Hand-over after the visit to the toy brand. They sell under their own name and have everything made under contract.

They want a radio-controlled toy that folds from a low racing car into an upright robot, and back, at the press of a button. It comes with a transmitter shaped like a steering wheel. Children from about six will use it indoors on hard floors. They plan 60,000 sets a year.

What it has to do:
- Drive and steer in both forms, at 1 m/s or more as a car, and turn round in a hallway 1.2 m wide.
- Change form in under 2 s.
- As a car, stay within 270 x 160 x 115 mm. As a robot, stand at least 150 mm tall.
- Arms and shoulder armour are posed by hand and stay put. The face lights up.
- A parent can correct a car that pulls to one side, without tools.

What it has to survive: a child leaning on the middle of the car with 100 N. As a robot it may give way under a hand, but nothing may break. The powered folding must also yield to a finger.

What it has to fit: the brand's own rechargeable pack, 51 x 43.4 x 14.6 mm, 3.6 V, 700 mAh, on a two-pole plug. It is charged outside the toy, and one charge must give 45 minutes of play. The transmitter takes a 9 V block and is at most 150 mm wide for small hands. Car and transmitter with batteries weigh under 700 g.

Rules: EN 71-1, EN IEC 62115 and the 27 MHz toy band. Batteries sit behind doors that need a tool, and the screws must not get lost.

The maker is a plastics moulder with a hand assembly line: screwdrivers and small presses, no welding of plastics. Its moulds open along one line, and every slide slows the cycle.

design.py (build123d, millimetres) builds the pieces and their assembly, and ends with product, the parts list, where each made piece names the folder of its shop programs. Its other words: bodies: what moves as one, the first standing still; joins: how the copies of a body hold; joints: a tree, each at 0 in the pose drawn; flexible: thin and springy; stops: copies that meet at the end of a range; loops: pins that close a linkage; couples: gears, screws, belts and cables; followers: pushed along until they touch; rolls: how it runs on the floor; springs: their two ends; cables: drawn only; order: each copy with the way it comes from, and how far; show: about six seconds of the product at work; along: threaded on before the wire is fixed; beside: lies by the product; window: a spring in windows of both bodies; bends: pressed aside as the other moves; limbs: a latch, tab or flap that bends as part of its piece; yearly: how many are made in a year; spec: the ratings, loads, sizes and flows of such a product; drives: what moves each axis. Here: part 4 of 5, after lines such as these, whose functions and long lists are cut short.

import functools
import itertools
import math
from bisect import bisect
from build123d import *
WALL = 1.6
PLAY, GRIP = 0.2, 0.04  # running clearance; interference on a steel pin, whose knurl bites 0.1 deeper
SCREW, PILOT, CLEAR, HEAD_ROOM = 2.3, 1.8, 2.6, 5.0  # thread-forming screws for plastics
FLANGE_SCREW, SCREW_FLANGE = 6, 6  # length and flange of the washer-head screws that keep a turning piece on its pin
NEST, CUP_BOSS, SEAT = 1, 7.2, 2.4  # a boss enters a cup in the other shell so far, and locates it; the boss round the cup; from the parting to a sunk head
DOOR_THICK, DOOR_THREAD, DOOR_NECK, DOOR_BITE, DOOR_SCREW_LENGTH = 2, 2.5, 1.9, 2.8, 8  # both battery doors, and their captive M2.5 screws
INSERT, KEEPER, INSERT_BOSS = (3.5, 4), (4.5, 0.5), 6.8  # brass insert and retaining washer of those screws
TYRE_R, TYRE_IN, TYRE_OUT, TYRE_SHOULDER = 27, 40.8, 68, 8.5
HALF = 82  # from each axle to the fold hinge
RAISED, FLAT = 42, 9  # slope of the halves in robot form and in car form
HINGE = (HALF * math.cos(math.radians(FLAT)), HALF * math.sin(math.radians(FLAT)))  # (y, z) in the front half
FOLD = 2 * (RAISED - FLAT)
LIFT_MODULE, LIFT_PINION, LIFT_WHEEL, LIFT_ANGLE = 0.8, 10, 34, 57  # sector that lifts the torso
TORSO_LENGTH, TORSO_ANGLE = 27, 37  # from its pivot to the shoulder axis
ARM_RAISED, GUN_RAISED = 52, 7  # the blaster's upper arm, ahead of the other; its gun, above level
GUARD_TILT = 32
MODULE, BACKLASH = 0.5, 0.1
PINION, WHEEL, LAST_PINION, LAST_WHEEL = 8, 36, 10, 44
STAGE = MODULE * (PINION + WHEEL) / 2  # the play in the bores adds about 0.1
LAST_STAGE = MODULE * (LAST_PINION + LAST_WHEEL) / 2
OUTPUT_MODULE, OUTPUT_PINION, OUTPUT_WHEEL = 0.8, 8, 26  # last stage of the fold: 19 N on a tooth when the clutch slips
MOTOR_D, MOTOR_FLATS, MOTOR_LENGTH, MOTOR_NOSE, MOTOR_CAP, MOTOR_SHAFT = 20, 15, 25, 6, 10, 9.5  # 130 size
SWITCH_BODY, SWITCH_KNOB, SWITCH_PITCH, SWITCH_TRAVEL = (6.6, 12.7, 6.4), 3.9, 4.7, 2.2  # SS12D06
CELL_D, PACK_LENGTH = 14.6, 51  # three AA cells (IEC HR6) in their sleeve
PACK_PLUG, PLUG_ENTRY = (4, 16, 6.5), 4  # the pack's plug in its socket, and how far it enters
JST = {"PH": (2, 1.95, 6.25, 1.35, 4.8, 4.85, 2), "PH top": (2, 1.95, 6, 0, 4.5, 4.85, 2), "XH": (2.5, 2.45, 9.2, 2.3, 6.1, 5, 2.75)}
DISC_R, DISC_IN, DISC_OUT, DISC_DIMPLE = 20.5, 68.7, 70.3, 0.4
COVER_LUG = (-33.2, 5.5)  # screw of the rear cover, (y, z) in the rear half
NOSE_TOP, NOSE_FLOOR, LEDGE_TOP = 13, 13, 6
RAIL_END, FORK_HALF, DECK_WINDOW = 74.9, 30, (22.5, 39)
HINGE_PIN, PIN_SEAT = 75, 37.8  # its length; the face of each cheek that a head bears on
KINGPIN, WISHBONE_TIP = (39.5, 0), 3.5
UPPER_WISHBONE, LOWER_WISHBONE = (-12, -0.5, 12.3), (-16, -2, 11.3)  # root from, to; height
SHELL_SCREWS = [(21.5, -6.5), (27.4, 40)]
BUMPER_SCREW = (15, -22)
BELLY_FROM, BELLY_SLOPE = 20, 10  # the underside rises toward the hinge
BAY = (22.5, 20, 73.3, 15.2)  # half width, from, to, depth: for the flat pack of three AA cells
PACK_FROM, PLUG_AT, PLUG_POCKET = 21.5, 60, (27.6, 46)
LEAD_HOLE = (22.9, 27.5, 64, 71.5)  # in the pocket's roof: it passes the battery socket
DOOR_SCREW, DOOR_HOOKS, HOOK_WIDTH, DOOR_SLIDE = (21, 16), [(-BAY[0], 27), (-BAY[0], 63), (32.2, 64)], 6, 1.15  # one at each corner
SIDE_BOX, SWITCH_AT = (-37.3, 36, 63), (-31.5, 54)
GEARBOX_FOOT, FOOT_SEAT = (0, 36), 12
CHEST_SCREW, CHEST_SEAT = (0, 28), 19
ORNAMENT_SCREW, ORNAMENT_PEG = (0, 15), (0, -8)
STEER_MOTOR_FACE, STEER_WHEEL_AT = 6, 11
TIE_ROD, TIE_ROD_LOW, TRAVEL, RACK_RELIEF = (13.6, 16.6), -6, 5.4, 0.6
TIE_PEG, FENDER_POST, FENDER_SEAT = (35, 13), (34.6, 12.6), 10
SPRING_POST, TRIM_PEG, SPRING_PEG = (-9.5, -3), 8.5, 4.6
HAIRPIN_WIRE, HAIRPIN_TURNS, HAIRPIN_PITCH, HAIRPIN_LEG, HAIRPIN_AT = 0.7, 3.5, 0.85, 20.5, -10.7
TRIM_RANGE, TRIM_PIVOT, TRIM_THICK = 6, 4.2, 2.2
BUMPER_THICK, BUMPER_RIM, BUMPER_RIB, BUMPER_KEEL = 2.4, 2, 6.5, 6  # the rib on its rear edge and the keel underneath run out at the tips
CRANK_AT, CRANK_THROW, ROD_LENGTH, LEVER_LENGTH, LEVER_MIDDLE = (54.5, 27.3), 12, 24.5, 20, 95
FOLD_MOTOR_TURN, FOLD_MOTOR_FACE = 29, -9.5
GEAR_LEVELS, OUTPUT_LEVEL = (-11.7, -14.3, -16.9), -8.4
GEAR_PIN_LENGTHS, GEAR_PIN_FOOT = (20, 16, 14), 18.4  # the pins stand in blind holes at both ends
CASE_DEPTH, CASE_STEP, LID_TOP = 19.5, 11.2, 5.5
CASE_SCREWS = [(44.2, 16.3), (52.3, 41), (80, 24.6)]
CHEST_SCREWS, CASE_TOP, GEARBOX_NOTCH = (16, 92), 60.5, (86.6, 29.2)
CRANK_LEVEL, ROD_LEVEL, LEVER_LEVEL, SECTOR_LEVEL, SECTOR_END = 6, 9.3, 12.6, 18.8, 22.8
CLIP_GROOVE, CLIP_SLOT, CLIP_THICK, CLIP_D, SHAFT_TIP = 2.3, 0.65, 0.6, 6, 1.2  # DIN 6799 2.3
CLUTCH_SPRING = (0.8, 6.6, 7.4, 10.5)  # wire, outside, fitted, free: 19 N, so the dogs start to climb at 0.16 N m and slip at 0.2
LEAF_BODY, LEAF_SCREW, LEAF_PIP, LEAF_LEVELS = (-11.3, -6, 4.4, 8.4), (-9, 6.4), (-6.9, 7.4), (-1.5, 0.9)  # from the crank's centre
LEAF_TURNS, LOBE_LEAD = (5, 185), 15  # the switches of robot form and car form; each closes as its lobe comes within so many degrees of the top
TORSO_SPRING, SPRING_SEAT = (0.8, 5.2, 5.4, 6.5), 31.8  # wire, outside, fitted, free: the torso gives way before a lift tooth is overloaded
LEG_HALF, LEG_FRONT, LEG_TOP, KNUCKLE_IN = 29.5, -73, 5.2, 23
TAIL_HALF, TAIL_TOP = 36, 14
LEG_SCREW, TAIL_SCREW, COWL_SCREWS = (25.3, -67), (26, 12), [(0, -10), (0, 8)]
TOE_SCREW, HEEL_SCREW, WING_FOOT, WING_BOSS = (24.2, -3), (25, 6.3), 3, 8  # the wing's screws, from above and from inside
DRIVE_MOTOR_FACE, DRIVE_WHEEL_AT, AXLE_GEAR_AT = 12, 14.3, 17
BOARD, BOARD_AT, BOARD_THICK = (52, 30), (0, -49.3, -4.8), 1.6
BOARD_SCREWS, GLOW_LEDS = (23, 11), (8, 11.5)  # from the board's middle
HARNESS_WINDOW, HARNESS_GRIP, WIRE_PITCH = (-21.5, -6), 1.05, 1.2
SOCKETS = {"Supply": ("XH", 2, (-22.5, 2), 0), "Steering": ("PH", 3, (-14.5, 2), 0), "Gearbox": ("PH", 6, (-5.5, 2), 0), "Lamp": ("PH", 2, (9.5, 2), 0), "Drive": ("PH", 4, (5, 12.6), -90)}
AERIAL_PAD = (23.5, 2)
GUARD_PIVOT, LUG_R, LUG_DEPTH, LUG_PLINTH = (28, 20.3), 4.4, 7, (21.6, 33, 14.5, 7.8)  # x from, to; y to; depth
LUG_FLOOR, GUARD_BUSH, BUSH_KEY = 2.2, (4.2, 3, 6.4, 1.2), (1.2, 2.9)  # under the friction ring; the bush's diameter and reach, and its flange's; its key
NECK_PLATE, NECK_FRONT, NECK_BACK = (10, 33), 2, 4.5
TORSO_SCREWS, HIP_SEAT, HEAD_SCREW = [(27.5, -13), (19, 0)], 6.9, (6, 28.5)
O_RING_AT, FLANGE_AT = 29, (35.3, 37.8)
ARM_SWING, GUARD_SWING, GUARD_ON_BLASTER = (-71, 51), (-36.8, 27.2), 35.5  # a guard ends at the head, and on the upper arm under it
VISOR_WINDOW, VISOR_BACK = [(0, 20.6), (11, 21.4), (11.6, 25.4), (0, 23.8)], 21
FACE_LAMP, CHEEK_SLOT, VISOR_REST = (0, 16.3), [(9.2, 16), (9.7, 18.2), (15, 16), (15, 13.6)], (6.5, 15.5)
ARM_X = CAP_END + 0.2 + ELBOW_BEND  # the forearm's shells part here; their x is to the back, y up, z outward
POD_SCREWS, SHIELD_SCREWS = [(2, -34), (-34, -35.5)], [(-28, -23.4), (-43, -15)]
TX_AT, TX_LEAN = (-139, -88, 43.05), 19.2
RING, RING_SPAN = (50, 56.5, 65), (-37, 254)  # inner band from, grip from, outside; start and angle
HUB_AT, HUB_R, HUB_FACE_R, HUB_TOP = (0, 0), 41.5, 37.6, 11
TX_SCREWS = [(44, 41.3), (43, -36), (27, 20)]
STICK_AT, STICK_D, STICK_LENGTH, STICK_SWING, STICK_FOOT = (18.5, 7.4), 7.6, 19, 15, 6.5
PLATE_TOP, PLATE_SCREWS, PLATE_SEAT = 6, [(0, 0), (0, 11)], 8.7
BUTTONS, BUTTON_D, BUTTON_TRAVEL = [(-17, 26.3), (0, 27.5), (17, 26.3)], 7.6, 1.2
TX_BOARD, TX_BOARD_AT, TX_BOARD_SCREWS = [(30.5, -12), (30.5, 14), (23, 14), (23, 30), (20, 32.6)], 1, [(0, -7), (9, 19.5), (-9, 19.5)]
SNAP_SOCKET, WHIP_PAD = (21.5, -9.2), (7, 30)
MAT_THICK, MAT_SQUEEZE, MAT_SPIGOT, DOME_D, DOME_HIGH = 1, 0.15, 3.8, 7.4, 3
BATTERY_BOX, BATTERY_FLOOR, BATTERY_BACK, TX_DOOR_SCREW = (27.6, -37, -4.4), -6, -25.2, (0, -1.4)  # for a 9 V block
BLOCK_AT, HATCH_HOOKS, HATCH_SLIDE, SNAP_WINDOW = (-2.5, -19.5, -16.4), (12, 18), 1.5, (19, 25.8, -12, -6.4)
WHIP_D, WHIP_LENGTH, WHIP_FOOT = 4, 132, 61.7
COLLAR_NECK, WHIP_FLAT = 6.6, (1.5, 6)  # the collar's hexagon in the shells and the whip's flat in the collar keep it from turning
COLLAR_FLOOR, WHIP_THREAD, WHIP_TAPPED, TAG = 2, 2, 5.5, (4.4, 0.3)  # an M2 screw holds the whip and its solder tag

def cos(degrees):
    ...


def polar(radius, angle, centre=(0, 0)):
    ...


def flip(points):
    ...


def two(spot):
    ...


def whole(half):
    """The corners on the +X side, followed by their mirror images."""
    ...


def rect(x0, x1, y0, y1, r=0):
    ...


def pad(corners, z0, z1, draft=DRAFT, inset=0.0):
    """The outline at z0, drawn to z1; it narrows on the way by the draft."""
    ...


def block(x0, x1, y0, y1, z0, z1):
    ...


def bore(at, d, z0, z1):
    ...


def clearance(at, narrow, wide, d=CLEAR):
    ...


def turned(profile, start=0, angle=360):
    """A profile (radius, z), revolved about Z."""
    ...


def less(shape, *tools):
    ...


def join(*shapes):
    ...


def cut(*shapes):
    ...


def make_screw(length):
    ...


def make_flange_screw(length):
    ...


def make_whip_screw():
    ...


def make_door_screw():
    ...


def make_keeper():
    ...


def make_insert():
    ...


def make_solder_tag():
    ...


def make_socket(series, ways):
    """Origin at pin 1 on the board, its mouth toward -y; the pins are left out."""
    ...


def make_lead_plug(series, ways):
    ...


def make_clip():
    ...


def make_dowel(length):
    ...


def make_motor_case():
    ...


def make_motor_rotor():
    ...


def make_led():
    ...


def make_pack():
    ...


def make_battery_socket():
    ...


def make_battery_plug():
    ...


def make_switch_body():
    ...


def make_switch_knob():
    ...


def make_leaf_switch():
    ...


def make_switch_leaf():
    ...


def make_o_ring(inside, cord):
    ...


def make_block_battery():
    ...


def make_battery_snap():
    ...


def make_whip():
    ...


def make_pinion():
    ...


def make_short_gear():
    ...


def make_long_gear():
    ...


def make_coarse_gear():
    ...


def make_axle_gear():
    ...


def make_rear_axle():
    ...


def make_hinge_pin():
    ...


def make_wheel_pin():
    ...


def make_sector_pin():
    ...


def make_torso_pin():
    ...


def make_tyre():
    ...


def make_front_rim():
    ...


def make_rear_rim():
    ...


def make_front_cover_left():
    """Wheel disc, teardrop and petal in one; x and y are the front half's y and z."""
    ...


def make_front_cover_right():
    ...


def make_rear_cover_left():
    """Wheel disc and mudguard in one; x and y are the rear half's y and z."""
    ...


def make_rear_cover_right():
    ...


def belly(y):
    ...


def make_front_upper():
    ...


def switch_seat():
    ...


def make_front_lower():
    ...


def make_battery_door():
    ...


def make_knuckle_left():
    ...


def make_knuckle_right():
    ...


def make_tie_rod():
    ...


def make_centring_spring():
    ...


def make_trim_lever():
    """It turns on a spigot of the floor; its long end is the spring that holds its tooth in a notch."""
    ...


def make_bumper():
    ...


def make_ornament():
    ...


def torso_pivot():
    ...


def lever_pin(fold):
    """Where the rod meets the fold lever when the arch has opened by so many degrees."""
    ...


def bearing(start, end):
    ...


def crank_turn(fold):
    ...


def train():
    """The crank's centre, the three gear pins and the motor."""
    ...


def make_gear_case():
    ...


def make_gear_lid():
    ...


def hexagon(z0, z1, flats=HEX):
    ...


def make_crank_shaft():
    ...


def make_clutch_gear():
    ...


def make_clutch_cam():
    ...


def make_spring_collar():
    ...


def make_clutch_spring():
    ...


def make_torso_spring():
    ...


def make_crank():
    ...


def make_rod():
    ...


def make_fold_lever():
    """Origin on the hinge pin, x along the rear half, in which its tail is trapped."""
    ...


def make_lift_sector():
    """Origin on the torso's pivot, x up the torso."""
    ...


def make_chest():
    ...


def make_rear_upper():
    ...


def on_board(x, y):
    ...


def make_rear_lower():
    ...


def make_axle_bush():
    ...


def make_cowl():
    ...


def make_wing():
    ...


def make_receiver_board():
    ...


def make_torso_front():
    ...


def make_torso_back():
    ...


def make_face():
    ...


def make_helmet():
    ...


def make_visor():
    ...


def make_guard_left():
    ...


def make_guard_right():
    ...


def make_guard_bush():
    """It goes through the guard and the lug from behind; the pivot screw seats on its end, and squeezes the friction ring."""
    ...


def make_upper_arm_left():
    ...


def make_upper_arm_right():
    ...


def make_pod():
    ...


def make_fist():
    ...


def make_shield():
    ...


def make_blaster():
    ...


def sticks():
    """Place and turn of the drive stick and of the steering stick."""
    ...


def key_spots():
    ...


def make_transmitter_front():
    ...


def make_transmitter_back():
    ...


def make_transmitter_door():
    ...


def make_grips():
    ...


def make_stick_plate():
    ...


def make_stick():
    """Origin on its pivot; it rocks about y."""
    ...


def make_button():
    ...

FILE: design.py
def make_key_mat():
    """Its domes spring the sticks and buttons back; the pill under each is faced with carbon ink, and bridges two pads of the board."""
    base = TX_BOARD_AT + BOARD_THICK
    top, r = base + MAT_THICK + DOME_HIGH, DOME_D / 2
    dome = turned([(0, base), (r + 0.6, base), (r + 0.6, base + MAT_THICK), (2.7, top - 1.5), (2.6, top), (0, top)])
    hollow = turned([(0, base - 1), (r - 0.1, base - 1), (r - 0.1, base + MAT_THICK - 0.2), (2.2, top - 1.9), (1.8, top - 1.9), (1.7, base + BUTTON_TRAVEL), (0, base + BUTTON_TRAVEL)])
    with BuildPart() as mat:
        join(pad(whole(TX_BOARD), base, base + MAT_THICK, 0, 0.5), *(dome.translate(at) for at in key_spots()))
        cut(*(hollow.translate(at) for at in key_spots()), *(bore(at, MAT_SPIGOT + 0.1, 0, 9) for at in TX_BOARD_SCREWS))
        x, y = SNAP_SOCKET
        cut(pad(rect(x - 1.5, x + 3.5, y - 5, y + 1.5, 1), 0, 9, 0), pad(rect(WHIP_PAD[0] - 1.3, WHIP_PAD[0] + 1.3, WHIP_PAD[1] - 1.3, WHIP_PAD[1] + 5, 1), 0, 9, 0))  # over the soldered pins
    return mat.part


def make_transmitter_board():
    with BuildPart() as board:
        with BuildSketch():
            Polygon(*whole(TX_BOARD), align=None)
            with Locations(*TX_BOARD_SCREWS):
                Circle(CLEAR / 2, mode=Mode.SUBTRACT)
        extrude(amount=BOARD_THICK)
    return board.part


def make_collar():
    """z is the transmitter's y."""
    rim, neck = RING[2], COLLAR_NECK / 2 - 0.2
    with BuildPart() as collar:
        join(turned([(0, WHIP_FOOT), (4.8, WHIP_FOOT), (4.8, WHIP_FOOT + 1.2), (neck, WHIP_FOOT + 1.3), (neck, rim + 0.3), (5.6, rim + 0.4), (4.8, rim + 7), (4.2, rim + 7.5), (3.4, rim + 20, 1), (0, rim + 20)]))
        join(hexagon(WHIP_FOOT + 1, rim + 0.5, COLLAR_NECK))
        flat = block(-3, 3, WHIP_FLAT[0] + 0.05, 3, WHIP_FOOT, WHIP_FOOT + COLLAR_FLOOR + WHIP_FLAT[1] - 0.5)
        cut(bore((0, 0), WHIP_THREAD + PLAY, 50, rim), less(clearance((0, 0), WHIP_FOOT + COLLAR_FLOOR, rim + 25, WHIP_D + 0.05), flat))
    return collar.part


# ---------------------------------------------------------------- Places


def at(x, y, z, turn=0):
    return Pos(x, y, z) * Rot(0, 0, turn)


def mate(centre, turn, count, other_centre, other_count):
    """The turn at which a wheel meshes with one that stands at centre, turned by turn."""
    way = bearing(centre, other_centre)
    return way + 180 - (180 - (way - turn) * count) / other_count


def fold_turns():
    """Of the crank, the three compound gears and the motor's pinion."""
    turns, spots = [crank_turn(0)], train()
    for k, counts in enumerate([(OUTPUT_WHEEL, OUTPUT_PINION), (WHEEL, PINION), (WHEEL, PINION), (WHEEL, PINION)]):
        turns.append(mate(spots[k], turns[k], counts[0], spots[k + 1], counts[1]))
    return turns


SIDE, OVER = Plane.YZ.location, Rot(180, 0, 0)
FRONT = Pos(0, -HALF * cos(RAISED), TYRE_R) * Rot(RAISED - FLAT, 0, 0)
REAR = Pos(0, HALF * cos(RAISED), TYRE_R) * Rot(-RAISED, 0, 0)
TORSO = FRONT * Pos(0, *polar(TORSO_LENGTH, TORSO_ANGLE, torso_pivot())) * Rot(TORSO_ANGLE, 0, 0)
UPRIGHT = 90 - RAISED + FLAT - TORSO_ANGLE
ARMS = [TORSO * Rot(UPRIGHT, 0, 0), TORSO * Rot(UPRIGHT - ARM_RAISED, 0, 0)]
FOREARMS = [ARMS[0] * Rot(-raised, 0, 0) * Pos(side * ARM_X, 0, 0) * Rot(0, 90, 0) for side, raised in ((1, 0), (-1, GUN_RAISED))]
GUARD_PIVOTS = [TORSO * at(side * GUARD_PIVOT[0], GUARD_PIVOT[1], 0, -side * GUARD_TILT) for side in (1, -1)]
GUARDS = [pivot * Rot(-90, 0, 0) for pivot in GUARD_PIVOTS]
FRONT_WHEELS, REAR_WHEELS = ([half * SIDE, half * SIDE * OVER] for half in (FRONT, REAR))
TYRES = [wheel * Pos(0, 0, (TYRE_IN + TYRE_OUT) / 2) for wheel in FRONT_WHEELS + REAR_WHEELS]
GEARBOX, STEERING, DRIVE = FRONT * SIDE, FRONT * Rot(-90, 0, 0), REAR * SIDE
*GEAR_SPOTS, FOLD_MOTOR_AT = train()[1:]
CRANK_TURN, *GEAR_TURNS, FOLD_PINION_TURN = fold_turns()
CRANK_PIN_AT, CRANK_STROKE = polar(CRANK_THROW, CRANK_TURN, CRANK_AT), crank_turn(FOLD) - CRANK_TURN
LAY_AT, DRIVE_MOTOR_AT = (-LAST_STAGE, 0), (-LAST_STAGE - STAGE, 0)
LAY_TURN, STEER_TURN = mate((0, 0), 0, LAST_WHEEL, LAY_AT, LAST_PINION), 180 / PINION
MOTORS = [GEARBOX * at(*FOLD_MOTOR_AT, FOLD_MOTOR_FACE, FOLD_MOTOR_TURN) * OVER, STEERING * at(0, 0, STEER_MOTOR_FACE, 90), DRIVE * at(*DRIVE_MOTOR_AT, DRIVE_MOTOR_FACE, 90)]
PINIONS = [
    GEARBOX * at(*FOLD_MOTOR_AT, GEAR_LEVELS[2] - 0.8, FOLD_PINION_TURN),
    STEERING * at(0, 0, STEER_WHEEL_AT - 1.7, mate((STAGE, 0), STEER_TURN, WHEEL, (0, 0), PINION)),
    DRIVE * at(*DRIVE_MOTOR_AT, DRIVE_WHEEL_AT - 0.5, mate(LAY_AT, LAY_TURN, WHEEL, DRIVE_MOTOR_AT, PINION)),
]
LEAVES = [GEARBOX * at(*CRANK_AT, 0, turn) for turn in LEAF_TURNS]
PACK = FRONT * Pos(0, PACK_FROM, belly(PACK_FROM) + CELL_D / 2 + PLAY) * Rot(BELLY_SLOPE, 0, 0)
PLUG = FRONT * Pos((BAY[0] + PLUG_POCKET[0]) / 2, PLUG_AT, belly(PLUG_AT) + 3.5) * Rot(BELLY_SLOPE, 0, 0)
SWITCH = FRONT * Pos(*SWITCH_AT, switch_seat())
HAIRPIN = FRONT * Pos(*SPRING_POST, HAIRPIN_AT)
TX = Pos(*TX_AT) * Rot(90 - TX_LEAN, 0, 0)
STICKS = [TX * at(*spot, HUB_TOP, turn) for spot, turn in sticks()]
BLOCK = TX * Pos(*BLOCK_AT)
DOORS = [FRONT * Pos(*DOOR_SCREW, -NOSE_FLOOR), TX * Pos(*TX_DOOR_SCREW, BATTERY_BACK)]
CONNECTORS = {name: (series, ways, REAR * at(*on_board(*pin), BOARD_AT[2] + BOARD_THICK, turn)) for name, (series, ways, pin, turn) in SOCKETS.items()}
CONNECTORS["Snap"] = ("PH top", 2, TX * Pos(SNAP_SOCKET[0], SNAP_SOCKET[1] + JST["PH top"][4] / 2, TX_BOARD_AT) * Rot(90, 0, 0))


def socket(name):
    series, ways, place = CONNECTORS[name]
    return place * make_socket(series, ways)


def plug(name):
    series, ways, place = CONNECTORS[name]
    return place * make_lead_plug(series, ways)


def screws(frame, spots, seat, up=False):
    return [frame * Pos(*spot, seat) * (OVER if up else Rot(0, 0, 0)) for spot in spots]


SCREWS = {
    "Ornament": (7, screws(FRONT, [ORNAMENT_SCREW], NOSE_TOP - WALL, True)),
    "Heel": (7, screws(REAR, two(HEEL_SCREW), TAIL_TOP - WALL, True)),
    "Foot": (7, screws(FRONT, [GEARBOX_FOOT], FOOT_SEAT + 2)),
    "Disc": (6, [wheel * Pos(0, 0, DISC_OUT - DISC_DIMPLE + PLAY) for wheel in REAR_WHEELS]),
    "Cowl": (7, screws(REAR, COWL_SCREWS, TAIL_TOP - WALL, True)),
    "Receiver": (7, screws(REAR, two(on_board(*BOARD_SCREWS)), BOARD_AT[2] + BOARD_THICK)),
    "Plate": (7, screws(TX, PLATE_SCREWS, PLATE_SEAT, True)),
    "Limit": (7, [place * Pos(*LEAF_SCREW, LEAF_LEVELS[0]) * OVER for place in LEAVES]),
    "Belt": (8, screws(FRONT, [CHEST_SCREW], CHEST_SEAT + WALL)),
    "Chest": (8, screws(FRONT, two(CHEST_SCREWS), CASE_TOP + 1.4)),
    "Mudguard": (8, screws(FRONT, two(FENDER_POST), FENDER_SEAT + 1.65)),
    "Crank": (6, screws(GEARBOX, [CRANK_PIN_AT], LEVER_LEVEL - 0.1)),
    "Lever": (6, screws(GEARBOX, [lever_pin(0)], ROD_LEVEL - 0.2, True)),
    "Tail": (8, screws(REAR, two(TAIL_SCREW), -SEAT, True)),
    "Toe": (8, screws(REAR, two(TOE_SCREW), TAIL_TOP + WING_FOOT)),
    "Cover": (8, screws(DRIVE, [COVER_LUG], TAIL_HALF + 2) + screws(DRIVE, [COVER_LUG], -TAIL_HALF - 2, True)),
    "Barrel": (8, screws(TORSO, two(TORSO_SCREWS[1]), -SEAT, True)),
    "Guard": (6, screws(TORSO, two(GUARD_PIVOT), GUARD_BUSH[1])),
    "Forearm": (8, screws(FOREARMS[0], POD_SCREWS, -SEAT, True) + screws(FOREARMS[1], SHIELD_SCREWS, SEAT)),
    "Key": (8, screws(TX, TX_BOARD_SCREWS, TX_BOARD_AT, True)),
    "Shell": (8, screws(TX, [spot for place in TX_SCREWS for spot in two(place)], -SEAT, True)),
    "Trim": (6, screws(FRONT, [SPRING_POST], -NOSE_FLOOR - TRIM_THICK - 0.05, True)),
    "Leg": (12, screws(REAR, two(LEG_SCREW), LEG_TOP)),
    "Lid": (12, screws(GEARBOX, CASE_SCREWS[2:], LID_TOP)),
    "Hip": (12, screws(TORSO, two(TORSO_SCREWS[0]), -HIP_SEAT, True)),
    "Case": (16, screws(GEARBOX, CASE_SCREWS[:2], -CASE_STEP, True)),
    "Chassis": (16, screws(FRONT, two(SHELL_SCREWS[0]), -LOWER_WISHBONE[2], True) + screws(FRONT, two(SHELL_SCREWS[1]), belly(SHELL_SCREWS[1][1] - 3), True)),
    "Bumper": (16, screws(FRONT, two(BUMPER_SCREW), LEDGE_TOP + BUMPER_THICK)),
    "Head": (22, screws(TORSO, two(HEAD_SCREW), -NECK_BACK, True)),
}


def screws_of(length):
    screw = make_flange_screw(length) if length == FLANGE_SCREW else make_screw(length)
    return [place * screw for size, places in SCREWS.values() if size == length for place in places]


if __name__ == "__main__":
    bush, tyre, front_rim, rear_rim, wheel_pin = make_axle_bush(), make_tyre(), make_front_rim(), make_rear_rim(), make_wheel_pin()
    motor_case, motor_rotor, pinion, short_gear = make_motor_case(), make_motor_rotor(), make_pinion(), make_short_gear()
    leaf_switch, switch_leaf, stick, button = make_leaf_switch(), make_switch_leaf(), make_stick(), make_button()
    o_ring, guard_ring, guard_bush = make_o_ring(6, 1.5), make_o_ring(4, 1), make_guard_bush()
    door_screw, keeper, insert = make_door_screw(), make_keeper(), make_insert()
    assembly = Compound(children=[
        REAR * make_rear_lower(),  # Rear lower-1
        REAR * make_rear_upper(),  # Rear upper-1
        REAR * make_cowl(),  # Cowl-1
        REAR * make_wing(),  # Wing-1
        REAR * Pos(*BOARD_AT) * make_receiver_board(),  # Receiver board-1
        socket("Supply"),  # Supply socket-1
        plug("Supply"),  # Supply plug-1
        socket("Steering"),  # Steering socket-1
        plug("Steering"),  # Steering plug-1
        socket("Gearbox"),  # Gearbox socket-1
        plug("Gearbox"),  # Gearbox plug-1
        socket("Lamp"),  # Lamp socket-1
        plug("Lamp"),  # Lamp plug-1
        socket("Drive"),  # Drive socket-1
        plug("Drive"),  # Drive plug-1
        *[wheel * bush for wheel in REAR_WHEELS],  # Axle bush
        DRIVE * make_rear_axle(),  # Rear axle-1
        DRIVE * Pos(0, 0, AXLE_GEAR_AT) * make_axle_gear(),  # Axle gear-1
        *[wheel * rear_rim for wheel in REAR_WHEELS],  # Rear rim
        DRIVE * make_rear_cover_left(),  # Rear cover left-1
        DRIVE * make_rear_cover_right(),  # Rear cover right-1
        MOTORS[0] * motor_case,  # Motor case-1
        MOTORS[0] * motor_rotor,  # Motor rotor-1
        MOTORS[1] * motor_case,  # Steering motor case-1
        MOTORS[1] * motor_rotor,  # Steering motor rotor-1
        MOTORS[2] * motor_case,  # Drive motor case-1
        MOTORS[2] * motor_rotor,  # Drive motor rotor-1
        *[place * pinion for place in PINIONS],  # Pinion
        GEARBOX * at(*GEAR_SPOTS[0], GEAR_LEVELS[0], GEAR_TURNS[0]) * make_coarse_gear(),  # Coarse gear-1
        DRIVE * at(*LAY_AT, DRIVE_WHEEL_AT, LAY_TURN) * make_long_gear(),  # Long gear-1
        GEARBOX * at(*GEAR_SPOTS[1], GEAR_LEVELS[1], GEAR_TURNS[1]) * short_gear,  # Short gear-1
        GEARBOX * at(*GEAR_SPOTS[2], GEAR_LEVELS[2], GEAR_TURNS[2]) * short_gear,  # Short gear-2
        STEERING * at(STAGE, 0, STEER_WHEEL_AT, STEER_TURN) * short_gear,  # Short gear-3
        GEARBOX * Pos(*GEAR_SPOTS[0], -GEAR_PIN_FOOT) * make_dowel(GEAR_PIN_LENGTHS[0]),  # Pin 20-1
        GEARBOX * Pos(*GEAR_SPOTS[1], -GEAR_PIN_FOOT) * make_dowel(GEAR_PIN_LENGTHS[1]),  # Pin 16-1
        GEARBOX * Pos(*GEAR_SPOTS[2], -GEAR_PIN_FOOT) * make_dowel(GEAR_PIN_LENGTHS[2]),  # Pin 14-1
        DRIVE * Pos(*LAY_AT, DRIVE_WHEEL_AT - 2.5) * make_dowel(12),  # Pin 12-1
        STEERING * Pos(STAGE, 0, STEER_WHEEL_AT - 2.75) * make_dowel(10),  # Pin 10-1
        FRONT * make_front_lower(),  # Front lower-1
        FRONT * make_front_upper(),  # Front upper-1
        FRONT * make_battery_door(),  # Battery door-1
        FRONT * make_bumper(),  # Bumper-1
        FRONT * make_ornament(),  # Ornament-1
        FRONT * make_chest(),  # Chest-1
        FRONT * make_knuckle_left(),  # Knuckle left-1
        FRONT * make_knuckle_right(),  # Knuckle right-1
        FRONT * make_tie_rod(),  # Tie rod-1
        FRONT * make_trim_lever(),  # Trim lever-1
        HAIRPIN * make_centring_spring(),  # Centring spring-1
        *[wheel * front_rim for wheel in FRONT_WHEELS],  # Front rim
        *[place * tyre for place in TYRES],  # Tyre
        *[wheel * Pos(0, 0, DISC_OUT - DISC_DIMPLE) * wheel_pin for wheel in FRONT_WHEELS],  # Wheel pin
        GEARBOX * make_front_cover_left(),  # Front cover left-1
        GEARBOX * make_front_cover_right(),  # Front cover right-1
        PACK * make_pack(),  # Battery pack-1
        PLUG * make_battery_socket(),  # Battery socket-1
        PLUG * make_battery_plug(),  # Battery plug-1
        SWITCH * make_switch_body(),  # Switch body-1
        SWITCH * make_switch_knob(),  # Switch knob-1
        GEARBOX * make_gear_case(),  # Gear case-1
        GEARBOX * make_gear_lid(),  # Gear lid-1
        GEARBOX * at(*CRANK_AT, 0, CRANK_TURN) * make_crank_shaft(),  # Crank shaft-1
        GEARBOX * at(*CRANK_AT, 0, CRANK_TURN) * make_clutch_gear(),  # Clutch gear-1
        GEARBOX * at(*CRANK_AT, 0, CRANK_TURN) * make_clutch_cam(),  # Clutch cam-1
        GEARBOX * at(*CRANK_AT, 0, CRANK_TURN) * make_spring_collar(),  # Spring collar-1
        GEARBOX * Pos(*CRANK_AT, OUTPUT_LEVEL - CLUTCH_SPRING[2]) * make_clutch_spring(),  # Clutch spring-1
        GEARBOX * Pos(*CRANK_AT, -CASE_DEPTH - CLIP_THICK) * make_clip(),  # Clip-1
        GEARBOX * at(*CRANK_AT, 0, CRANK_TURN) * make_crank(),  # Crank-1
        GEARBOX * at(*CRANK_PIN_AT, 0, bearing(CRANK_PIN_AT, lever_pin(0))) * make_rod(),  # Rod-1
        *[place * leaf_switch for place in LEAVES],  # Leaf switch
        *[place * switch_leaf for place in LEAVES],  # Switch leaf
        DRIVE * Pos(-HALF, 0, 0) * make_fold_lever(),  # Fold lever-1
        GEARBOX * Pos(*HINGE, -PIN_SEAT) * OVER * make_hinge_pin(),  # Hinge pin-1
        GEARBOX * at(*torso_pivot(), 0, TORSO_ANGLE) * make_lift_sector(),  # Lift sector-1
        GEARBOX * Pos(*torso_pivot(), SPRING_SEAT) * make_torso_spring(),  # Torso spring-1
        GEARBOX * Pos(*torso_pivot(), SPRING_SEAT + TORSO_SPRING[2]) * make_sector_pin(),  # Sector pin-1
        GEARBOX * Pos(*torso_pivot(), -PIN_SEAT) * OVER * make_torso_pin(),  # Torso pin-1
        TORSO * make_torso_front(),  # Torso front-1
        TORSO * make_torso_back(),  # Torso back-1
        *[TORSO * SIDE * Pos(0, 0, side * O_RING_AT) * o_ring for side in (1, -1)],  # Friction ring
        TORSO * make_face(),  # Face-1
        TORSO * make_helmet(),  # Helmet-1
        TORSO * make_visor(),  # Visor-1
        TORSO * Pos(*FACE_LAMP, VISOR_BACK - 1) * make_led(),  # Face lamp-1
        GUARDS[0] * make_guard_left(),  # Guard left-1
        GUARDS[1] * make_guard_right(),  # Guard right-1
        *[pivot * guard_bush for pivot in GUARD_PIVOTS],  # Guard bush
        *[TORSO * Pos(*spot, (LUG_FLOOR + GUARD_BUSH[1]) / 2) * guard_ring for spot in two(GUARD_PIVOT)],  # Guard ring
        ARMS[0] * make_upper_arm_left(),  # Upper arm left-1
        ARMS[1] * make_upper_arm_right(),  # Upper arm right-1
        FOREARMS[0] * make_pod(),  # Pod-1
        FOREARMS[0] * make_fist(),  # Fist-1
        FOREARMS[1] * make_shield(),  # Shield-1
        FOREARMS[1] * make_blaster(),  # Blaster-1
        TX * make_transmitter_front(),  # Transmitter front-1
        TX * make_transmitter_back(),  # Transmitter back-1
        TX * make_transmitter_door(),  # Transmitter door-1
        TX * make_grips(),  # Grips-1
        TX * make_stick_plate(),  # Stick plate-1
        *[place * stick for place in STICKS],  # Stick
        *[TX * Pos(*spot, 0) * button for spot in BUTTONS],  # Button
        TX * make_key_mat(),  # Key mat-1
        TX * Pos(0, 0, TX_BOARD_AT) * make_transmitter_board(),  # Transmitter board-1
        TX * Rot(-90, 0, 0) * make_collar(),  # Collar-1
        TX * Pos(0, WHIP_FOOT + COLLAR_FLOOR, 0) * Rot(-90, 0, 0) * make_whip(),  # Whip-1
        TX * Pos(0, WHIP_FOOT, 0) * Rot(90, 0, 0) * make_solder_tag(),  # Solder tag-1
        TX * Pos(0, WHIP_FOOT - TAG[1], 0) * Rot(90, 0, 0) * make_whip_screw(),  # Whip screw-1
        socket("Snap"),  # Snap socket-1
        plug("Snap"),  # Snap plug-1
        BLOCK * make_block_battery(),  # Block battery-1
        BLOCK * make_battery_snap(),  # Battery snap-1
        *[door * Pos(0, 0, -DOOR_THICK) * OVER * door_screw for door in DOORS],  # Door screw
        *[door * Pos(0, 0, -KEEPER[1] - 0.05) * keeper for door in DOORS],  # Keeper
        *[door * Pos(0, 0, DOOR_BITE + INSERT[1]) * insert for door in DOORS],  # Insert
        *screws_of(6),  # Screw 6
        *screws_of(7),  # Screw 7
        *screws_of(8),  # Screw 8
        *screws_of(12),  # Screw 12
        *screws_of(16),  # Screw 16
        *screws_of(22),  # Screw 22
    ])


# ---------------------------------------------------------------- Product


def world(frame, x=0.0, y=0.0, z=0.0):
    return [round(c, 4) for c in (frame * Pos(x, y, z)).position]


def way(frame, x, y, z):
    return [round(c, 6) for c in ((frame * Pos(x, y, z)).position - frame.position).normalized()]


def joint(name, on, moves, frame, kind="hinge", axis=(0, 0, 1), **more):
    """A joint on the frame's z axis."""
    return {"name": name, "type": kind, "on": on, "moves": moves, "at": world(frame), "axis": way(frame, *axis), **more}


def named(*groups):
    """The copies of the screws of these groups."""
    counts, found = {}, []
    for group, (length, places) in SCREWS.items():
        first = counts.get(length, 0)
        counts[length] = first + len(places)
        found += [(groups.index(group), f"Screw {length}-{first + k + 1}") for k in range(len(places)) if group in groups]
    return [copy for _, copy in sorted(found, key=lambda f: f[0])]


def made(material, finish, names):
    return {name: {"folder": name.lower().replace(" ", "_"), "material": material, "finish": finish} for name in names.split(", ")}


def mesh(follows, drive, driven_teeth, driving_teeth, *between):
    return {"follows": follows, "drive": drive, "ratio": -driving_teeth / driven_teeth, "between": list(between)}


def put(copies, frame=None, direction=(0, 0, 1), travel=40):
    step = {"put": copies.split(", ") if isinstance(copies, str) else copies}
    return step | {"from": way(frame, *direction), "travel": travel} if frame else step


def group(name, *steps):
    return {"group": name, "steps": list(steps)}


def run(body, frame, *points):
    return [(body, world(frame, *point)) for point in points]


def lead(colour, d, *runs):
    stations = [station for points in runs for station in points]
    spots = [Vector(spot) for _, spot in stations]
    steps = [(b - a).normalized() for a, b in zip(spots, spots[1:])]
    ways = [(a + b).normalized() for a, b in zip(steps[:1] + steps, steps + steps[-1:])]
    return {"d": d, "finish": f"{colour} plastic", "through": [[body, spot, [round(c, 3) for c in heading]] for (body, spot), heading in zip(stations, ways)]}


def lane(number):
    return HARNESS_WINDOW[0] + WIRE_PITCH * (number + 1)


def on_roof(x, y, lift=0.0):
    return (x, y, belly(y) + BAY[3] + 2.3 + lift)


def into(body, name, pin, lead_in):
    """The last stretch of a lead, straight into that pin of the plug."""
    series, _, place = CONNECTORS[name]
    pitch, _, ahead, _, high, _, proud = JST[series]
    return run(body, place, *((pitch * (pin - 1), -ahead - proud - gap, high / 2) for gap in (lead_in, 0)))


def to_receiver(number):
    """From the hinge through the grip in the rear half's nose to the plug of that lane."""
    pins = [("Supply", 1), ("Supply", 2), ("Steering", 1), ("Steering", 3), *(("Gearbox", pin) for pin in range(1, 7)), ("Lamp", 1), ("Lamp", 2)]
    return run("rear half", REAR, *((lane(number), LEG_FRONT + y, 0) for y in (-1.5, 0.8, 3))) + into("rear half", *pins[number], 2)


def over_hinge(number):
    x = lane(number)
    return run("front half", FRONT, on_roof(x, 68), on_roof(x, RAIL_END), (x, HINGE[0] + 0.5, HINGE[1] + 2.8)) + to_receiver(number)


def from_gearbox(number, x, side):
    """Out through the notch in the gearbox's back."""
    y, z = polar(side, 58, GEARBOX_NOTCH)
    return run("front half", FRONT, (x, y - 3, z + 1.9), (x, y + 0.8, z - 0.5), (x - 3.5, y + 3, z - 4), (lane(number), HINGE[0] + 6.5, HINGE[1] + 4)) + to_receiver(number)


def in_gearbox(centre, turn, *points):
    return run("front half", GEARBOX * at(*centre, 0, turn), *points)


def u_turn(x0, x1, y, z, radius, way):
    """A lead that leaves the battery plug along y, turns up and runs back over it."""
    return run("front half", PLUG, (x0, y, z), (x0, y + way, z), ((x0 + x1) / 2, y + way * (1 + radius), z + radius), (x1, y + way, z + 2 * radius))


def harness():
    motor_end, end = 2 - MOTOR_LENGTH, PACK_PLUG[1] / 2
    leads = []
    for k, (colour, s) in enumerate((("red", 1), ("black", -1))):
        # Both pairs of battery leads lie folded over the plug, so that pack and plug come right out of the bay before they are parted
        along_pack = run("front half", PACK, (22.6, 32, 5.2 + 0.7 * s), (21.4, 22, 5.4 + 0.7 * s), (21.2, 9, 5.4 + 0.7 * s), (20.3 - 0.6 * s, 3, 4.2 + 0.7 * s))
        leads.append(lead(colour, 1, u_turn(-0.6 * s, -1.6 - 0.6 * s, end, 1.5 * s, 3.7 - 0.4 * s, 1), along_pack))
        x, y = (BAY[0] + PLUG_POCKET[0]) / 2 + 0.9 + 0.6 * s, LEAD_HOLE[2] + 1.8 - 0.65 * s
        supply = u_turn(0.6 * s, 0.9 + 0.6 * s, -end, 1.5 * s, 3.5 - 0.3 * s, -1) + run("front half", FRONT, on_roof(x, y - 6, -6.8 + 0.6 * s), on_roof(x - 0.3, y, -3), on_roof(x - 2, y, 0.4), on_roof(x - 7, y, 0.8), on_roof(0, y), on_roof(-12, y, 1))
        pin = [run("front half", SWITCH, (3, shift + 1, SWITCH_BODY[2] + 8.5), (0, shift, SWITCH_BODY[2] + 4.5), (0, shift, SWITCH_BODY[2] + 3)) for shift in (0, SWITCH_PITCH)]
        if s > 0:
            leads += [lead(colour, 1, supply, run("front half", FRONT, on_roof(-21, y - 4, 1)), pin[0]), lead(colour, 1, pin[1][::-1], run("front half", FRONT, on_roof(-22.5, 63, 0.3)), over_hinge(0))]
        else:
            leads.append(lead(colour, 1, supply, run("front half", FRONT, on_roof(lane(1) + 1.5, y + 2, 0.8)), over_hinge(1)[1:]))
        x, y = lane(2 + k), STEER_MOTOR_FACE + motor_end
        leads.append(lead(colour, 1, run("front half", FRONT, (-MOTOR_FLATS / 2, y, 1.5 * s), (-10.5 - s, y + 2, 1.5 * s), (-12 - s, 4, 4), on_roof(x + 4, BAY[1] - 1, 0.5), on_roof(x, 40)), over_hinge(2 + k)))
        z = FOLD_MOTOR_FACE - motor_end - 1.5 + s
        leads.append(lead(colour, 1, in_gearbox(FOLD_MOTOR_AT, 0, (MOTOR_D / 2, 1, z), (12.3 + 0.6 * s, 1, z - 3.5), (12 + 0.6 * s, -1, 2), (10 + 0.6 * s, -10, 1.3)), from_gearbox(4 + k, 1.3, 0.8 * s)))
        z, tag = 2.2 + 0.5 * s, (LEAF_BODY[1] - 1.6 - 0.6 * s, LEAF_BODY[3], -0.3)
        leads.append(lead("yellow", 0.8, in_gearbox(CRANK_AT, LEAF_TURNS[0], tag, (tag[0] + 1, 10, z - 1.6), (-2.5, 10.2, z), (6, 8.6, z), (14, 4.2, z), (24, 2, z - 0.8)), from_gearbox(6 + k, 0.6 * s - 0.5, 0.8)))
        leads.append(lead("green", 0.8, in_gearbox(CRANK_AT, LEAF_TURNS[0], (-tag[0], -tag[1], tag[2]), (1.2 - tag[0], -10, z - 1.6), (13, -9.3, z), (17, -6, z), (20.5, -2, z), (25, 0, z - 0.8)), from_gearbox(8 + k, 0.6 * s - 0.5, -0.8)))
        neck = run("torso", TORSO, (1.25 * s, FACE_LAMP[1], VISOR_BACK - 5), (s, FACE_LAMP[1], 2), (s, 13, -1.4), (s - 4, 2, -1.2), (s - 11.5, -7, -1.2), (s - 11.5, -13, -1.2), (lane(11 - k), -TORSO_LENGTH, -4))
        leads.append(lead(colour, 0.8, neck, to_receiver(11 - k)))
        x, y = DRIVE_MOTOR_FACE + motor_end + 0.6 * s, DRIVE_MOTOR_AT[0] - MOTOR_FLATS / 2
        leads.append(lead(colour, 1, run("rear half", REAR, (x, y, 1.5 * s), (x, y - 1.2, 1.3 * s)), into("rear half", "Drive", (1, 4)[k], 2.5)))
        x, side, top = BLOCK_AT[0] + 26 + s, BATTERY_BOX[1] + 3 + 0.5 * s, BLOCK_AT[2] + 7.5
        slack = run("axle bush", TX, (x, BLOCK_AT[1] - 12.5, top - 11 - s), (x - 3.5, side, top - 12 - s), (12.5, side, top - 11.5 - s), (10 - s, side, top - 7), (13, side, top - 2 + 0.6 * s), (19.5, side, top), (22.5 + s, side + 4, top), (22.5 + s, SNAP_SOCKET[1] - 5, top - 0.4), (22.5 + s, SNAP_SOCKET[1] - 1.8, top - 0.3))
        leads.append(lead(colour, 0.8, slack, into("axle bush", "Snap", 2 - k, 0.4)))
    x, y = on_board(*AERIAL_PAD)
    top = BOARD_AT[2] + BOARD_THICK
    loop = [(25.5, -41, 1.5), (25, -33, 2), (27, -23, 7), (29.3, -12, 10.5), (29.6, 3, 10.5), (31, 12, 9.5), (26, 17, 9), (19, 17.6, 9)]
    leads.append(lead("white", 0.8, run("rear half", REAR, (x, y, top), (x + 0.5, y + 1.5, 0), *loop, *flip(loop[::-1]), (-26.5, -58, 1.5))))
    x, y = WHIP_PAD
    leads.append(lead("white", 0.8, run("axle bush", TX, (0, WHIP_FOOT - TAG[1], -3.6), (0, WHIP_FOOT - 5, -2.8), (-4, y + 18, -2.4), (x + 3, y + 11, -2.6), (x + 1, y + 3, -3), (x, y, -0.5), (x, y, TX_BOARD_AT))))
    return leads


def wheel_group(k, rim, frame):
    return put(rim), put(f"Tyre-{k}", frame, DOWN, 30)


def arm_group(k, side, outer, inner, frame):
    inward = DOWN if k == 1 else UP
    return group(f"{side} arm", put(f"Upper arm {side}-1"), put(f"Friction ring-{k}", frame, inward, 10), put(outer, frame, [-c for c in inward], 15), put(inner, frame, inward, 35), put(named("Forearm")[2 * k - 2 : 2 * k], frame, inward, 20))


UP, DOWN, LEFT, RIGHT, BACK, AHEAD = (0, 0, 1), (0, 0, -1), (1, 0, 0), (-1, 0, 0), (0, 1, 0), (0, -1, 0)
MOTOR_COPIES = [("Motor case-1", "Motor rotor-1"), ("Steering motor case-1", "Steering motor rotor-1"), ("Drive motor case-1", "Drive motor rotor-1")]
ARM_OFFSET = TIE_PEG[0] - KINGPIN[0]
LOCK = [math.degrees(math.acos((ARM_OFFSET + shift) / math.hypot(ARM_OFFSET, TIE_PEG[1])) - math.atan2(TIE_PEG[1], ARM_OFFSET)) for shift in (TRAVEL, -TRAVEL)]

product = {
    "name": "Radio-controlled transforming robot car with transmitter",
    "yearly": 60000,

    "pieces": {
        **made("ABS", "black plastic", "Rear lower, Rear upper, Front lower, Front upper, Battery door, Trim lever, Front rim, Rear rim, Gear case, Gear lid, Torso front, Torso back, Upper arm left, Upper arm right, Fist, Blaster, Grips"),
        **made("ABS", "white plastic", "Cowl, Rear cover left, Rear cover right, Front cover left, Front cover right, Ornament, Chest, Face, Helmet, Guard left, Guard right, Pod, Shield, Transmitter front, Transmitter back, Transmitter door, Stick"),
        **made("ABS", "red plastic", "Stick plate, Button"),
        **made("ABS", "blue plastic", "Collar"),
        **made("PP", "black plastic", "Wing"),
        **made("PA6", "black plastic", "Bumper"),
        **made("PC", "red plastic", "Visor"),
        **made("rubber NR", "black rubber", "Tyre"),
        **made("silicone", "grey rubber", "Key mat"),
        **made("acetal (POM)", "white plastic", "Axle bush, Axle gear, Pinion, Long gear, Coarse gear, Short gear, Knuckle left, Knuckle right, Clutch gear, Clutch cam, Spring collar, Crank, Rod"),
        **made("acetal (POM)", "black plastic", "Tie rod, Fold lever, Lift sector, Guard bush"),
        **made("bolt steel 23MnB4", "nickel", "Rear axle, Hinge pin, Crank shaft"),
        **made("cold-heading steel C10C", "nickel", "Wheel pin, Sector pin, Torso pin"),
        **made("stainless steel 304", "stainless steel", "Clutch spring, Torso spring"),
        "Centring spring": {"folder": "centring_spring", "material": "stainless spring steel 301", "finish": "stainless steel", "flexible": True},
        **made("FR4", "green", "Receiver board, Transmitter board"),
        "Motor case": {"bought": "DC motor 130 size 3.6 V 8 ohm, 0.45 A stalled, 7000 rpm, knurled shaft, 100 nF suppressor", "material": "steel", "finish": "zinc steel", "grams": 16},
        "Motor rotor": {"bought": "DC motor 130 size 3.6 V 8 ohm, 0.45 A stalled, 7000 rpm, knurled shaft, 100 nF suppressor", "material": "steel", "finish": "steel", "grams": 0.8},
        "Steering motor case": {"bought": "DC motor 130 size 3.6 V 4 ohm, 0.9 A stalled, 10000 rpm, knurled shaft, 100 nF suppressor", "material": "steel", "finish": "zinc steel", "grams": 16},
        "Steering motor rotor": {"bought": "DC motor 130 size 3.6 V 4 ohm, 0.9 A stalled, 10000 rpm, knurled shaft, 100 nF suppressor", "material": "steel", "finish": "steel", "grams": 0.8},
        "Drive motor case": {"bought": "DC motor 130 size 3.6 V 1.5 W, knurled shaft, 100 nF suppressor", "material": "steel", "finish": "zinc steel", "grams": 16},
        "Drive motor rotor": {"bought": "DC motor 130 size 3.6 V 1.5 W, knurled shaft, 100 nF suppressor", "material": "steel", "finish": "steel", "grams": 0.8},
        "Battery pack": {"bought": "NiMH battery pack 3 x AA 3.6 V 700 mAh with resettable fuse", "finish": "green plastic", "grams": 62},
        **{f"Battery {half}": {"bought": "two-pole battery plug and socket 3 A", "finish": "red plastic", "material": "PA6", "grams": 0.5} for half in ("socket", "plug")},
        **{f"{name} {half}": {"bought": f"JST {series} {ways}-way socket and plug {3 if series == 'XH' else 2} A", "finish": "white plastic", "material": "PA6"} for name, (series, ways, _) in CONNECTORS.items() for half in ("socket", "plug")},
        "Switch body": {"bought": "slide switch SS12D06 3 A", "finish": "steel", "material": "steel", "grams": 1.2},
        "Switch knob": {"bought": "slide switch SS12D06 3 A", "finish": "black plastic", "material": "PA6", "grams": 0.2},
        "Leaf switch": {"bought": "leaf limit switch 0.5 A", "finish": "black plastic", "material": "PA6", "grams": 0.15},
        "Switch leaf": {"bought": "leaf limit switch 0.5 A", "finish": "brass", "material": "phosphor bronze", "flexible": True},
        "Face lamp": {"bought": "LED 3", "finish": "red plastic"},
        "Friction ring": {"bought": "ORING 6x1.5", "finish": "black rubber"},
        "Guard ring": {"bought": "ORING 4x1", "finish": "black rubber"},
        "Block battery": {"bought": "9 V block battery 6F22", "finish": "dark grey paint", "grams": 37},
        "Battery snap": {"bought": "9 V battery snap", "finish": "black plastic", "material": "PVC", "grams": 2},
        "Whip": {"bought": "27 MHz whip aerial, sleeved, with safety tip and a flatted, tapped brass foot", "finish": "black plastic", "grams": 5, "threads": [{"male": False, "d": WHIP_THREAD, "pitch": 0.4, "from": [0, 0, 0], "to": [0, 0, WHIP_TAPPED]}]},
        "Whip screw": {"bought": "ISO7045 M2x6", "finish": "nickel"},
        "Solder tag": {"bought": "solder tag M2", "finish": "tin", "material": "brass"},
        "Door screw": {"bought": "captive pan-head screw M2.5 x 8, necked", "finish": "nickel", "material": "steel", "threads": [{"male": True, "d": DOOR_THREAD, "pitch": 0.45, "from": [0, 0, DOOR_BITE - DOOR_SCREW_LENGTH], "to": [0, 0, -DOOR_SCREW_LENGTH]}]},
        "Keeper": {"bought": "retaining washer for M2.5 captive screws", "finish": "white plastic", "material": "PA6", "flexible": True},
        "Insert": {"bought": "INSERT M2.5x4"},
        "Clip": {"bought": "DIN6799 2.3"},
        **{f"Pin {length}": {"bought": f"ISO2338 2x{length}"} for length in (*GEAR_PIN_LENGTHS, 12, 10)},
        **{f"Screw {length}": {"bought": f"TAPPING 2.3x{length}", "finish": "nickel"} for length, _ in SCREWS.values()},
        "Screw 6": {"bought": "washer-head tapping screw PWA 2.3 x 6", "finish": "nickel", "material": "steel", "threads": [{"male": True, "d": SCREW, "pitch": -1, "from": [0, 0, 0], "to": [0, 0, -FLANGE_SCREW]}]},
    },
    "bodies": {
        "axle bush": ["Axle bush-1"],
        "rear half": [
            *("Rear lower-1", "Rear upper-1", "Cowl-1", "Wing-1", "Receiver board-1", "Axle bush-2", "Rear cover left-1", "Rear cover right-1", "Drive motor case-1", "Pin 12-1", "Fold lever-1"),
            *(f"{name} {half}-1" for name in SOCKETS for half in ("socket", "plug")),
            *named("Cowl", "Receiver", "Lever", "Tail", "Toe", "Heel", "Cover", "Leg"),
        ],
        "rear wheels": ["Rear axle-1", "Axle gear-1", "Rear rim-1", "Rear rim-2", "Tyre-3", "Tyre-4", *named("Disc")],
        "lay gear": ["Long gear-1"],
        "drive rotor": ["Drive motor rotor-1", "Pinion-3"],
        "front half": [
            *("Front lower-1", "Front upper-1", "Battery door-1", "Bumper-1", "Ornament-1", "Chest-1", "Battery pack-1", "Battery socket-1", "Battery plug-1", "Switch body-1", "Centring spring-1", "Motor case-1", "Steering motor case-1"),
            *("Gear case-1", "Gear lid-1", "Leaf switch-1", "Leaf switch-2", "Switch leaf-1", "Switch leaf-2", "Pin 20-1", "Pin 16-1", "Pin 14-1", "Pin 10-1", "Hinge pin-1", "Torso pin-1"),
            *("Torso spring-1", "Door screw-1", "Keeper-1", "Insert-1"),
            *named("Ornament", "Trim", "Foot", "Belt", "Chest", "Limit", "Lid", "Case", "Chassis", "Bumper"),
        ],
        "crank": ["Crank shaft-1", "Clutch gear-1", "Clutch cam-1", "Spring collar-1", "Clutch spring-1", "Clip-1", "Crank-1", *named("Crank")],
        "rod": ["Rod-1"],
        "third gear": ["Coarse gear-1"],
        "second gear": ["Short gear-1"],
        "first gear": ["Short gear-2"],
        "fold rotor": ["Motor rotor-1", "Pinion-1"],
        "torso": ["Torso front-1", "Torso back-1", "Lift sector-1", "Sector pin-1", "Friction ring-1", "Friction ring-2", "Face-1", "Helmet-1", "Visor-1", "Face lamp-1", *named("Barrel", "Hip", "Head")],
        "left guard": ["Guard left-1", "Guard bush-1", "Guard ring-1", named("Guard")[0]],
        "right guard": ["Guard right-1", "Guard bush-2", "Guard ring-2", named("Guard")[1]],
        "left arm": ["Upper arm left-1", "Pod-1", "Fist-1", *named("Forearm")[:2]],
        "right arm": ["Upper arm right-1", "Shield-1", "Blaster-1", *named("Forearm")[2:]],
        "tie rod": ["Tie rod-1"],
        "steering gear": ["Short gear-3"],
        "steering rotor": ["Steering motor rotor-1", "Pinion-2"],
        "left knuckle": ["Knuckle left-1", "Wheel pin-1", "Front cover left-1", named("Mudguard")[0]],
        "right knuckle": ["Knuckle right-1", "Wheel pin-2", "Front cover right-1", named("Mudguard")[1]],
        "left wheel": ["Front rim-1", "Tyre-1"],
        "right wheel": ["Front rim-2", "Tyre-2"],
        "trim lever": ["Trim lever-1"],
        "switch knob": ["Switch knob-1"],
        "drive stick": ["Stick-1"],
        "steering stick": ["Stick-2"],
        **{f"button {k}": [f"Button-{k}"] for k in (1, 2, 3)},
    },
    "joins": [
        *([f"Pinion-{k}", rotor, "press"] for k, (_, rotor) in enumerate(MOTOR_COPIES, 1)),
        *([copy, "Rear axle-1", "press"] for copy in ("Axle gear-1", "Rear rim-1", "Rear rim-2")),
        *([f"Tyre-{k}", rim, "press"] for k, rim in enumerate(("Front rim-1", "Front rim-2", "Rear rim-1", "Rear rim-2"), 1)),  # stretched on, and seated behind a ring
        *([copy, "Crank shaft-1", "press"] for copy in ("Clutch cam-1", "Spring collar-1", "Crank-1")),
        *([copy, "Gear lid-1", "press"] for copy in ("Pin 20-1", "Pin 16-1", "Pin 14-1")),
        *([copy, "Front upper-1", "press"] for copy in ("Hinge pin-1", "Torso pin-1")),
        ["Wheel pin-1", "Knuckle left-1", "press"],
        ["Wheel pin-2", "Knuckle right-1", "press"],
        ["Sector pin-1", "Lift sector-1", "press"],
        ["Face lamp-1", "Visor-1", "glue"],
        ["Insert-1", "Front lower-1", "press"],
        ["Insert-2", "Transmitter back-1", "press"],
        *([f"{name} socket-1", "Receiver board-1", "solder"] for name in SOCKETS),
        ["Snap socket-1", "Transmitter board-1", "solder"],
        ["Battery snap-1", "Block battery-1", "press"],  # springy studs that come off by hand
    ],
    "joints": [
        joint("pitch", "axle bush", "rear half", DRIVE, range=[0, FOLD / 2], after={"crank": CRANK_STROKE}, holds_by="load"),
        joint("drive", "rear half", "rear wheels", DRIVE),
        joint("lay gear", "rear half", "lay gear", DRIVE * Pos(*LAY_AT)),
        joint("drive rotor", "rear half", "drive rotor", DRIVE * Pos(*DRIVE_MOTOR_AT)),
        joint("fold", "rear half", "front half", GEARBOX * Pos(*HINGE), range=[-FOLD, 0]),
        joint("crank", "front half", "crank", GEARBOX * Pos(*CRANK_AT), range=[CRANK_STROKE, 0]),
        joint("rod", "crank", "rod", GEARBOX * Pos(*CRANK_PIN_AT, ROD_LEVEL)),
        *(joint(name, "front half", name, GEARBOX * Pos(*spot)) for name, spot in zip(("third gear", "second gear", "first gear", "fold rotor"), train()[1:])),
        joint("lift", "front half", "torso", GEARBOX * Pos(*torso_pivot()), range=[-FOLD * LIFT_PINION / LIFT_WHEEL, 0]),
        joint("left shoulder", "torso", "left arm", TORSO * SIDE, range=list(ARM_SWING), holds_by=["Friction ring-1", "Upper arm left-1"]),
        joint("right shoulder", "torso", "right arm", TORSO * SIDE, range=[ARM_RAISED + end for end in ARM_SWING], holds_by=["Friction ring-2", "Upper arm right-1"]),
        joint("left guard", "torso", "left guard", TORSO * Pos(*GUARD_PIVOT), range=list(GUARD_SWING), holds_by=["Guard ring-1", "Torso front-1"]),
        joint("right guard", "torso", "right guard", TORSO * Pos(-GUARD_PIVOT[0], GUARD_PIVOT[1]), range=[-GUARD_SWING[1], GUARD_ON_BLASTER], holds_by=["Guard ring-2", "Torso front-1"]),
        joint("steer", "front half", "tie rod", FRONT * Pos(0, TIE_PEG[1], TIE_ROD_LOW), "slide", LEFT, range=[-TRAVEL, TRAVEL]),
        joint("steering gear", "front half", "steering gear", STEERING * Pos(STAGE, 0, STEER_WHEEL_AT)),
        joint("steering rotor", "front half", "steering rotor", STEERING),
        joint("left kingpin", "front half", "left knuckle", FRONT * Pos(*KINGPIN), range=LOCK),
        joint("right kingpin", "front half", "right knuckle", FRONT * Pos(-KINGPIN[0], KINGPIN[1]), range=[-LOCK[1], -LOCK[0]]),
        joint("left wheel", "left knuckle", "left wheel", GEARBOX * Pos(0, 0, TYRE_OUT)),
        joint("right wheel", "right knuckle", "right wheel", GEARBOX * Pos(0, 0, -TYRE_OUT)),
        joint("trim", "front half", "trim lever", FRONT * Pos(*SPRING_POST, -NOSE_FLOOR), range=[-TRIM_RANGE, TRIM_RANGE], holds_by=["Trim lever-1", "Front lower-1"]),
        joint("power", "front half", "switch knob", SWITCH, "slide", BACK, range=[0, SWITCH_TRAVEL], holds_by=["Switch knob-1", "Switch body-1"]),
        # The key mat's domes spring sticks and buttons back, and a pill on its pads ends their travel
        *(joint(name, "axle bush", name, place, axis=BACK, range=[-STICK_SWING, STICK_SWING], holds_by="hand") for name, place in zip(("drive stick", "steering stick"), STICKS)),
        *(joint(f"button {k}", "axle bush", f"button {k}", TX * Pos(*spot, HUB_TOP), "slide", DOWN, range=[0, BUTTON_TRAVEL], holds_by="hand") for k, spot in enumerate(BUTTONS, 1)),
    ],
    "stops": [{"joint": "fold", "at": -FOLD, "between": ["Front upper-1", "Rear lower-1"]}],
    "limbs": [{"name": "trim spring", "of": "Trim lever-1", "box": [[-20, SPRING_POST[1] + 4, -20], [0, 20, 0]], "at": world(FRONT, SPRING_POST[0], SPRING_POST[1] + 4, -NOSE_FLOOR - TRIM_THICK / 2), "axis": list(RIGHT), "range": [0, 2]}],
    "followers": [{"joint": "trim spring", "between": ["Trim lever-1", "Front lower-1"], "toward": -1}],
    "loops": [
        {"between": ["rod", "rear half"], "at": world(GEARBOX, *lever_pin(0), ROD_LEVEL), "axis": list(LEFT)},
        *({"between": ["tie rod", knuckle], "type": "slot", "along": way(FRONT, *BACK), "at": world(FRONT, *spot, TIE_ROD_LOW), "axis": way(FRONT, *UP)} for knuckle, spot in zip(("left knuckle", "right knuckle"), two(TIE_PEG))),
    ],
    "couples": [
        mesh("lay gear", "drive", LAST_PINION, LAST_WHEEL, "Long gear-1", "Axle gear-1"),
        mesh("drive rotor", "lay gear", PINION, WHEEL, "Pinion-3", "Long gear-1"),
        mesh("third gear", "crank", OUTPUT_PINION, OUTPUT_WHEEL, "Coarse gear-1", "Clutch gear-1"),
        mesh("second gear", "third gear", PINION, WHEEL, "Short gear-1", "Coarse gear-1"),
        mesh("first gear", "second gear", PINION, WHEEL, "Short gear-2", "Short gear-1"),
        mesh("fold rotor", "first gear", PINION, WHEEL, "Pinion-1", "Short gear-2"),
        {"follows": "lift", "drive": "fold", "ratio": LIFT_PINION / LIFT_WHEEL, "between": ["Lift sector-1", "Fold lever-1"]},
        {"follows": "steering gear", "drive": "steer", "ratio": -360 / (math.pi * MODULE * PINION), "between": ["Short gear-3", "Tie rod-1"]},
        mesh("steering rotor", "steering gear", PINION, WHEEL, "Pinion-2", "Short gear-3"),
    ],
    "bends": [
        *([f"Switch leaf-{k}", "Clutch cam-1"] for k in (1, 2)),
        ["Centring spring-1", "Trim lever-1"],
        *(["Key mat-1", copy] for copy in ("Stick-1", "Stick-2", "Button-1", "Button-2", "Button-3")),
    ],
    "springs": [
        {"copy": "Clutch spring-1", "from": ["crank", world(GEARBOX, *CRANK_AT, OUTPUT_LEVEL - CLUTCH_SPRING[2])], "to": ["crank", world(GEARBOX, *CRANK_AT, OUTPUT_LEVEL)]},
        {"copy": "Torso spring-1", "from": ["front half", world(GEARBOX, *torso_pivot(), SPRING_SEAT)], "to": ["torso", world(GEARBOX, *torso_pivot(), SPRING_SEAT + TORSO_SPRING[2])]},
        {"copy": "Centring spring-1", "from": ["front half", world(HAIRPIN, SPRING_PEG / 2, HAIRPIN_LEG)], "to": ["tie rod", world(HAIRPIN, -SPRING_PEG / 2, HAIRPIN_LEG, HAIRPIN_TURNS * HAIRPIN_PITCH)], "window": True},
    ],
    # Rails. Car: fused NiMH pack, 3.6 V, 2.9 A at most, through the 3 A plug, slide switch and socket J1, and the receiver's resettable fuse F1.
    # Receiver: three H-bridges. The drive motor (J4) runs on 0.3 to 0.5 A; stalled it takes 1.5 A, and its own 0.5 A resettable fuse F2 opens.
    # The steering motor (J2) takes 0.9 A stalled. It starts softly, and stands at full lock, pulsed at 57 %, on 1 W;
    # in robot form, where the leaning kingpins lift the nose, its pulses first widen to the full supply over 0.3 s.
    # The fold motor (J3) takes 0.45 A stalled, and its clutch slips before it stalls. The two leaf switches, which end the crank's swing, share J3; the face lamp (D3, 8 mA) has a socket of its own.
    # The radio has a 2.5 V, 2 mA rail of its own. Its aerial is a wire with a free end, taped round the inside of the tail.
    # Transmitter: 9 V block, 25 mA, through the snap and its plug to the board, which feeds the whip.
    "cables": harness(),
    "drives": [
        {"joint": "drive", "by": list(MOTOR_COPIES[2]), "rated": 0.016, "peak": 0.06, "speed": 2700},
        {"joint": "crank", "by": list(MOTOR_COPIES[0]), "rated": 0.16, "peak": 0.2, "speed": 105},  # 296:1; the clutch sets the peak
        {"joint": "steer", "by": list(MOTOR_COPIES[1]), "rated": 3.2, "peak": 5.6, "speed": 200},  # 2.8 mN m stalled, through 4.5:1 and a pinion of 2 mm radius
    ],
    "rolls": {"along": [0, -1, 0], "wheels": [["drive", "Tyre-3"], ["left wheel", "Tyre-1"], ["right wheel", "Tyre-2"]], "driven_by": "drive"},
    "beside": ["Transmitter back-1"],
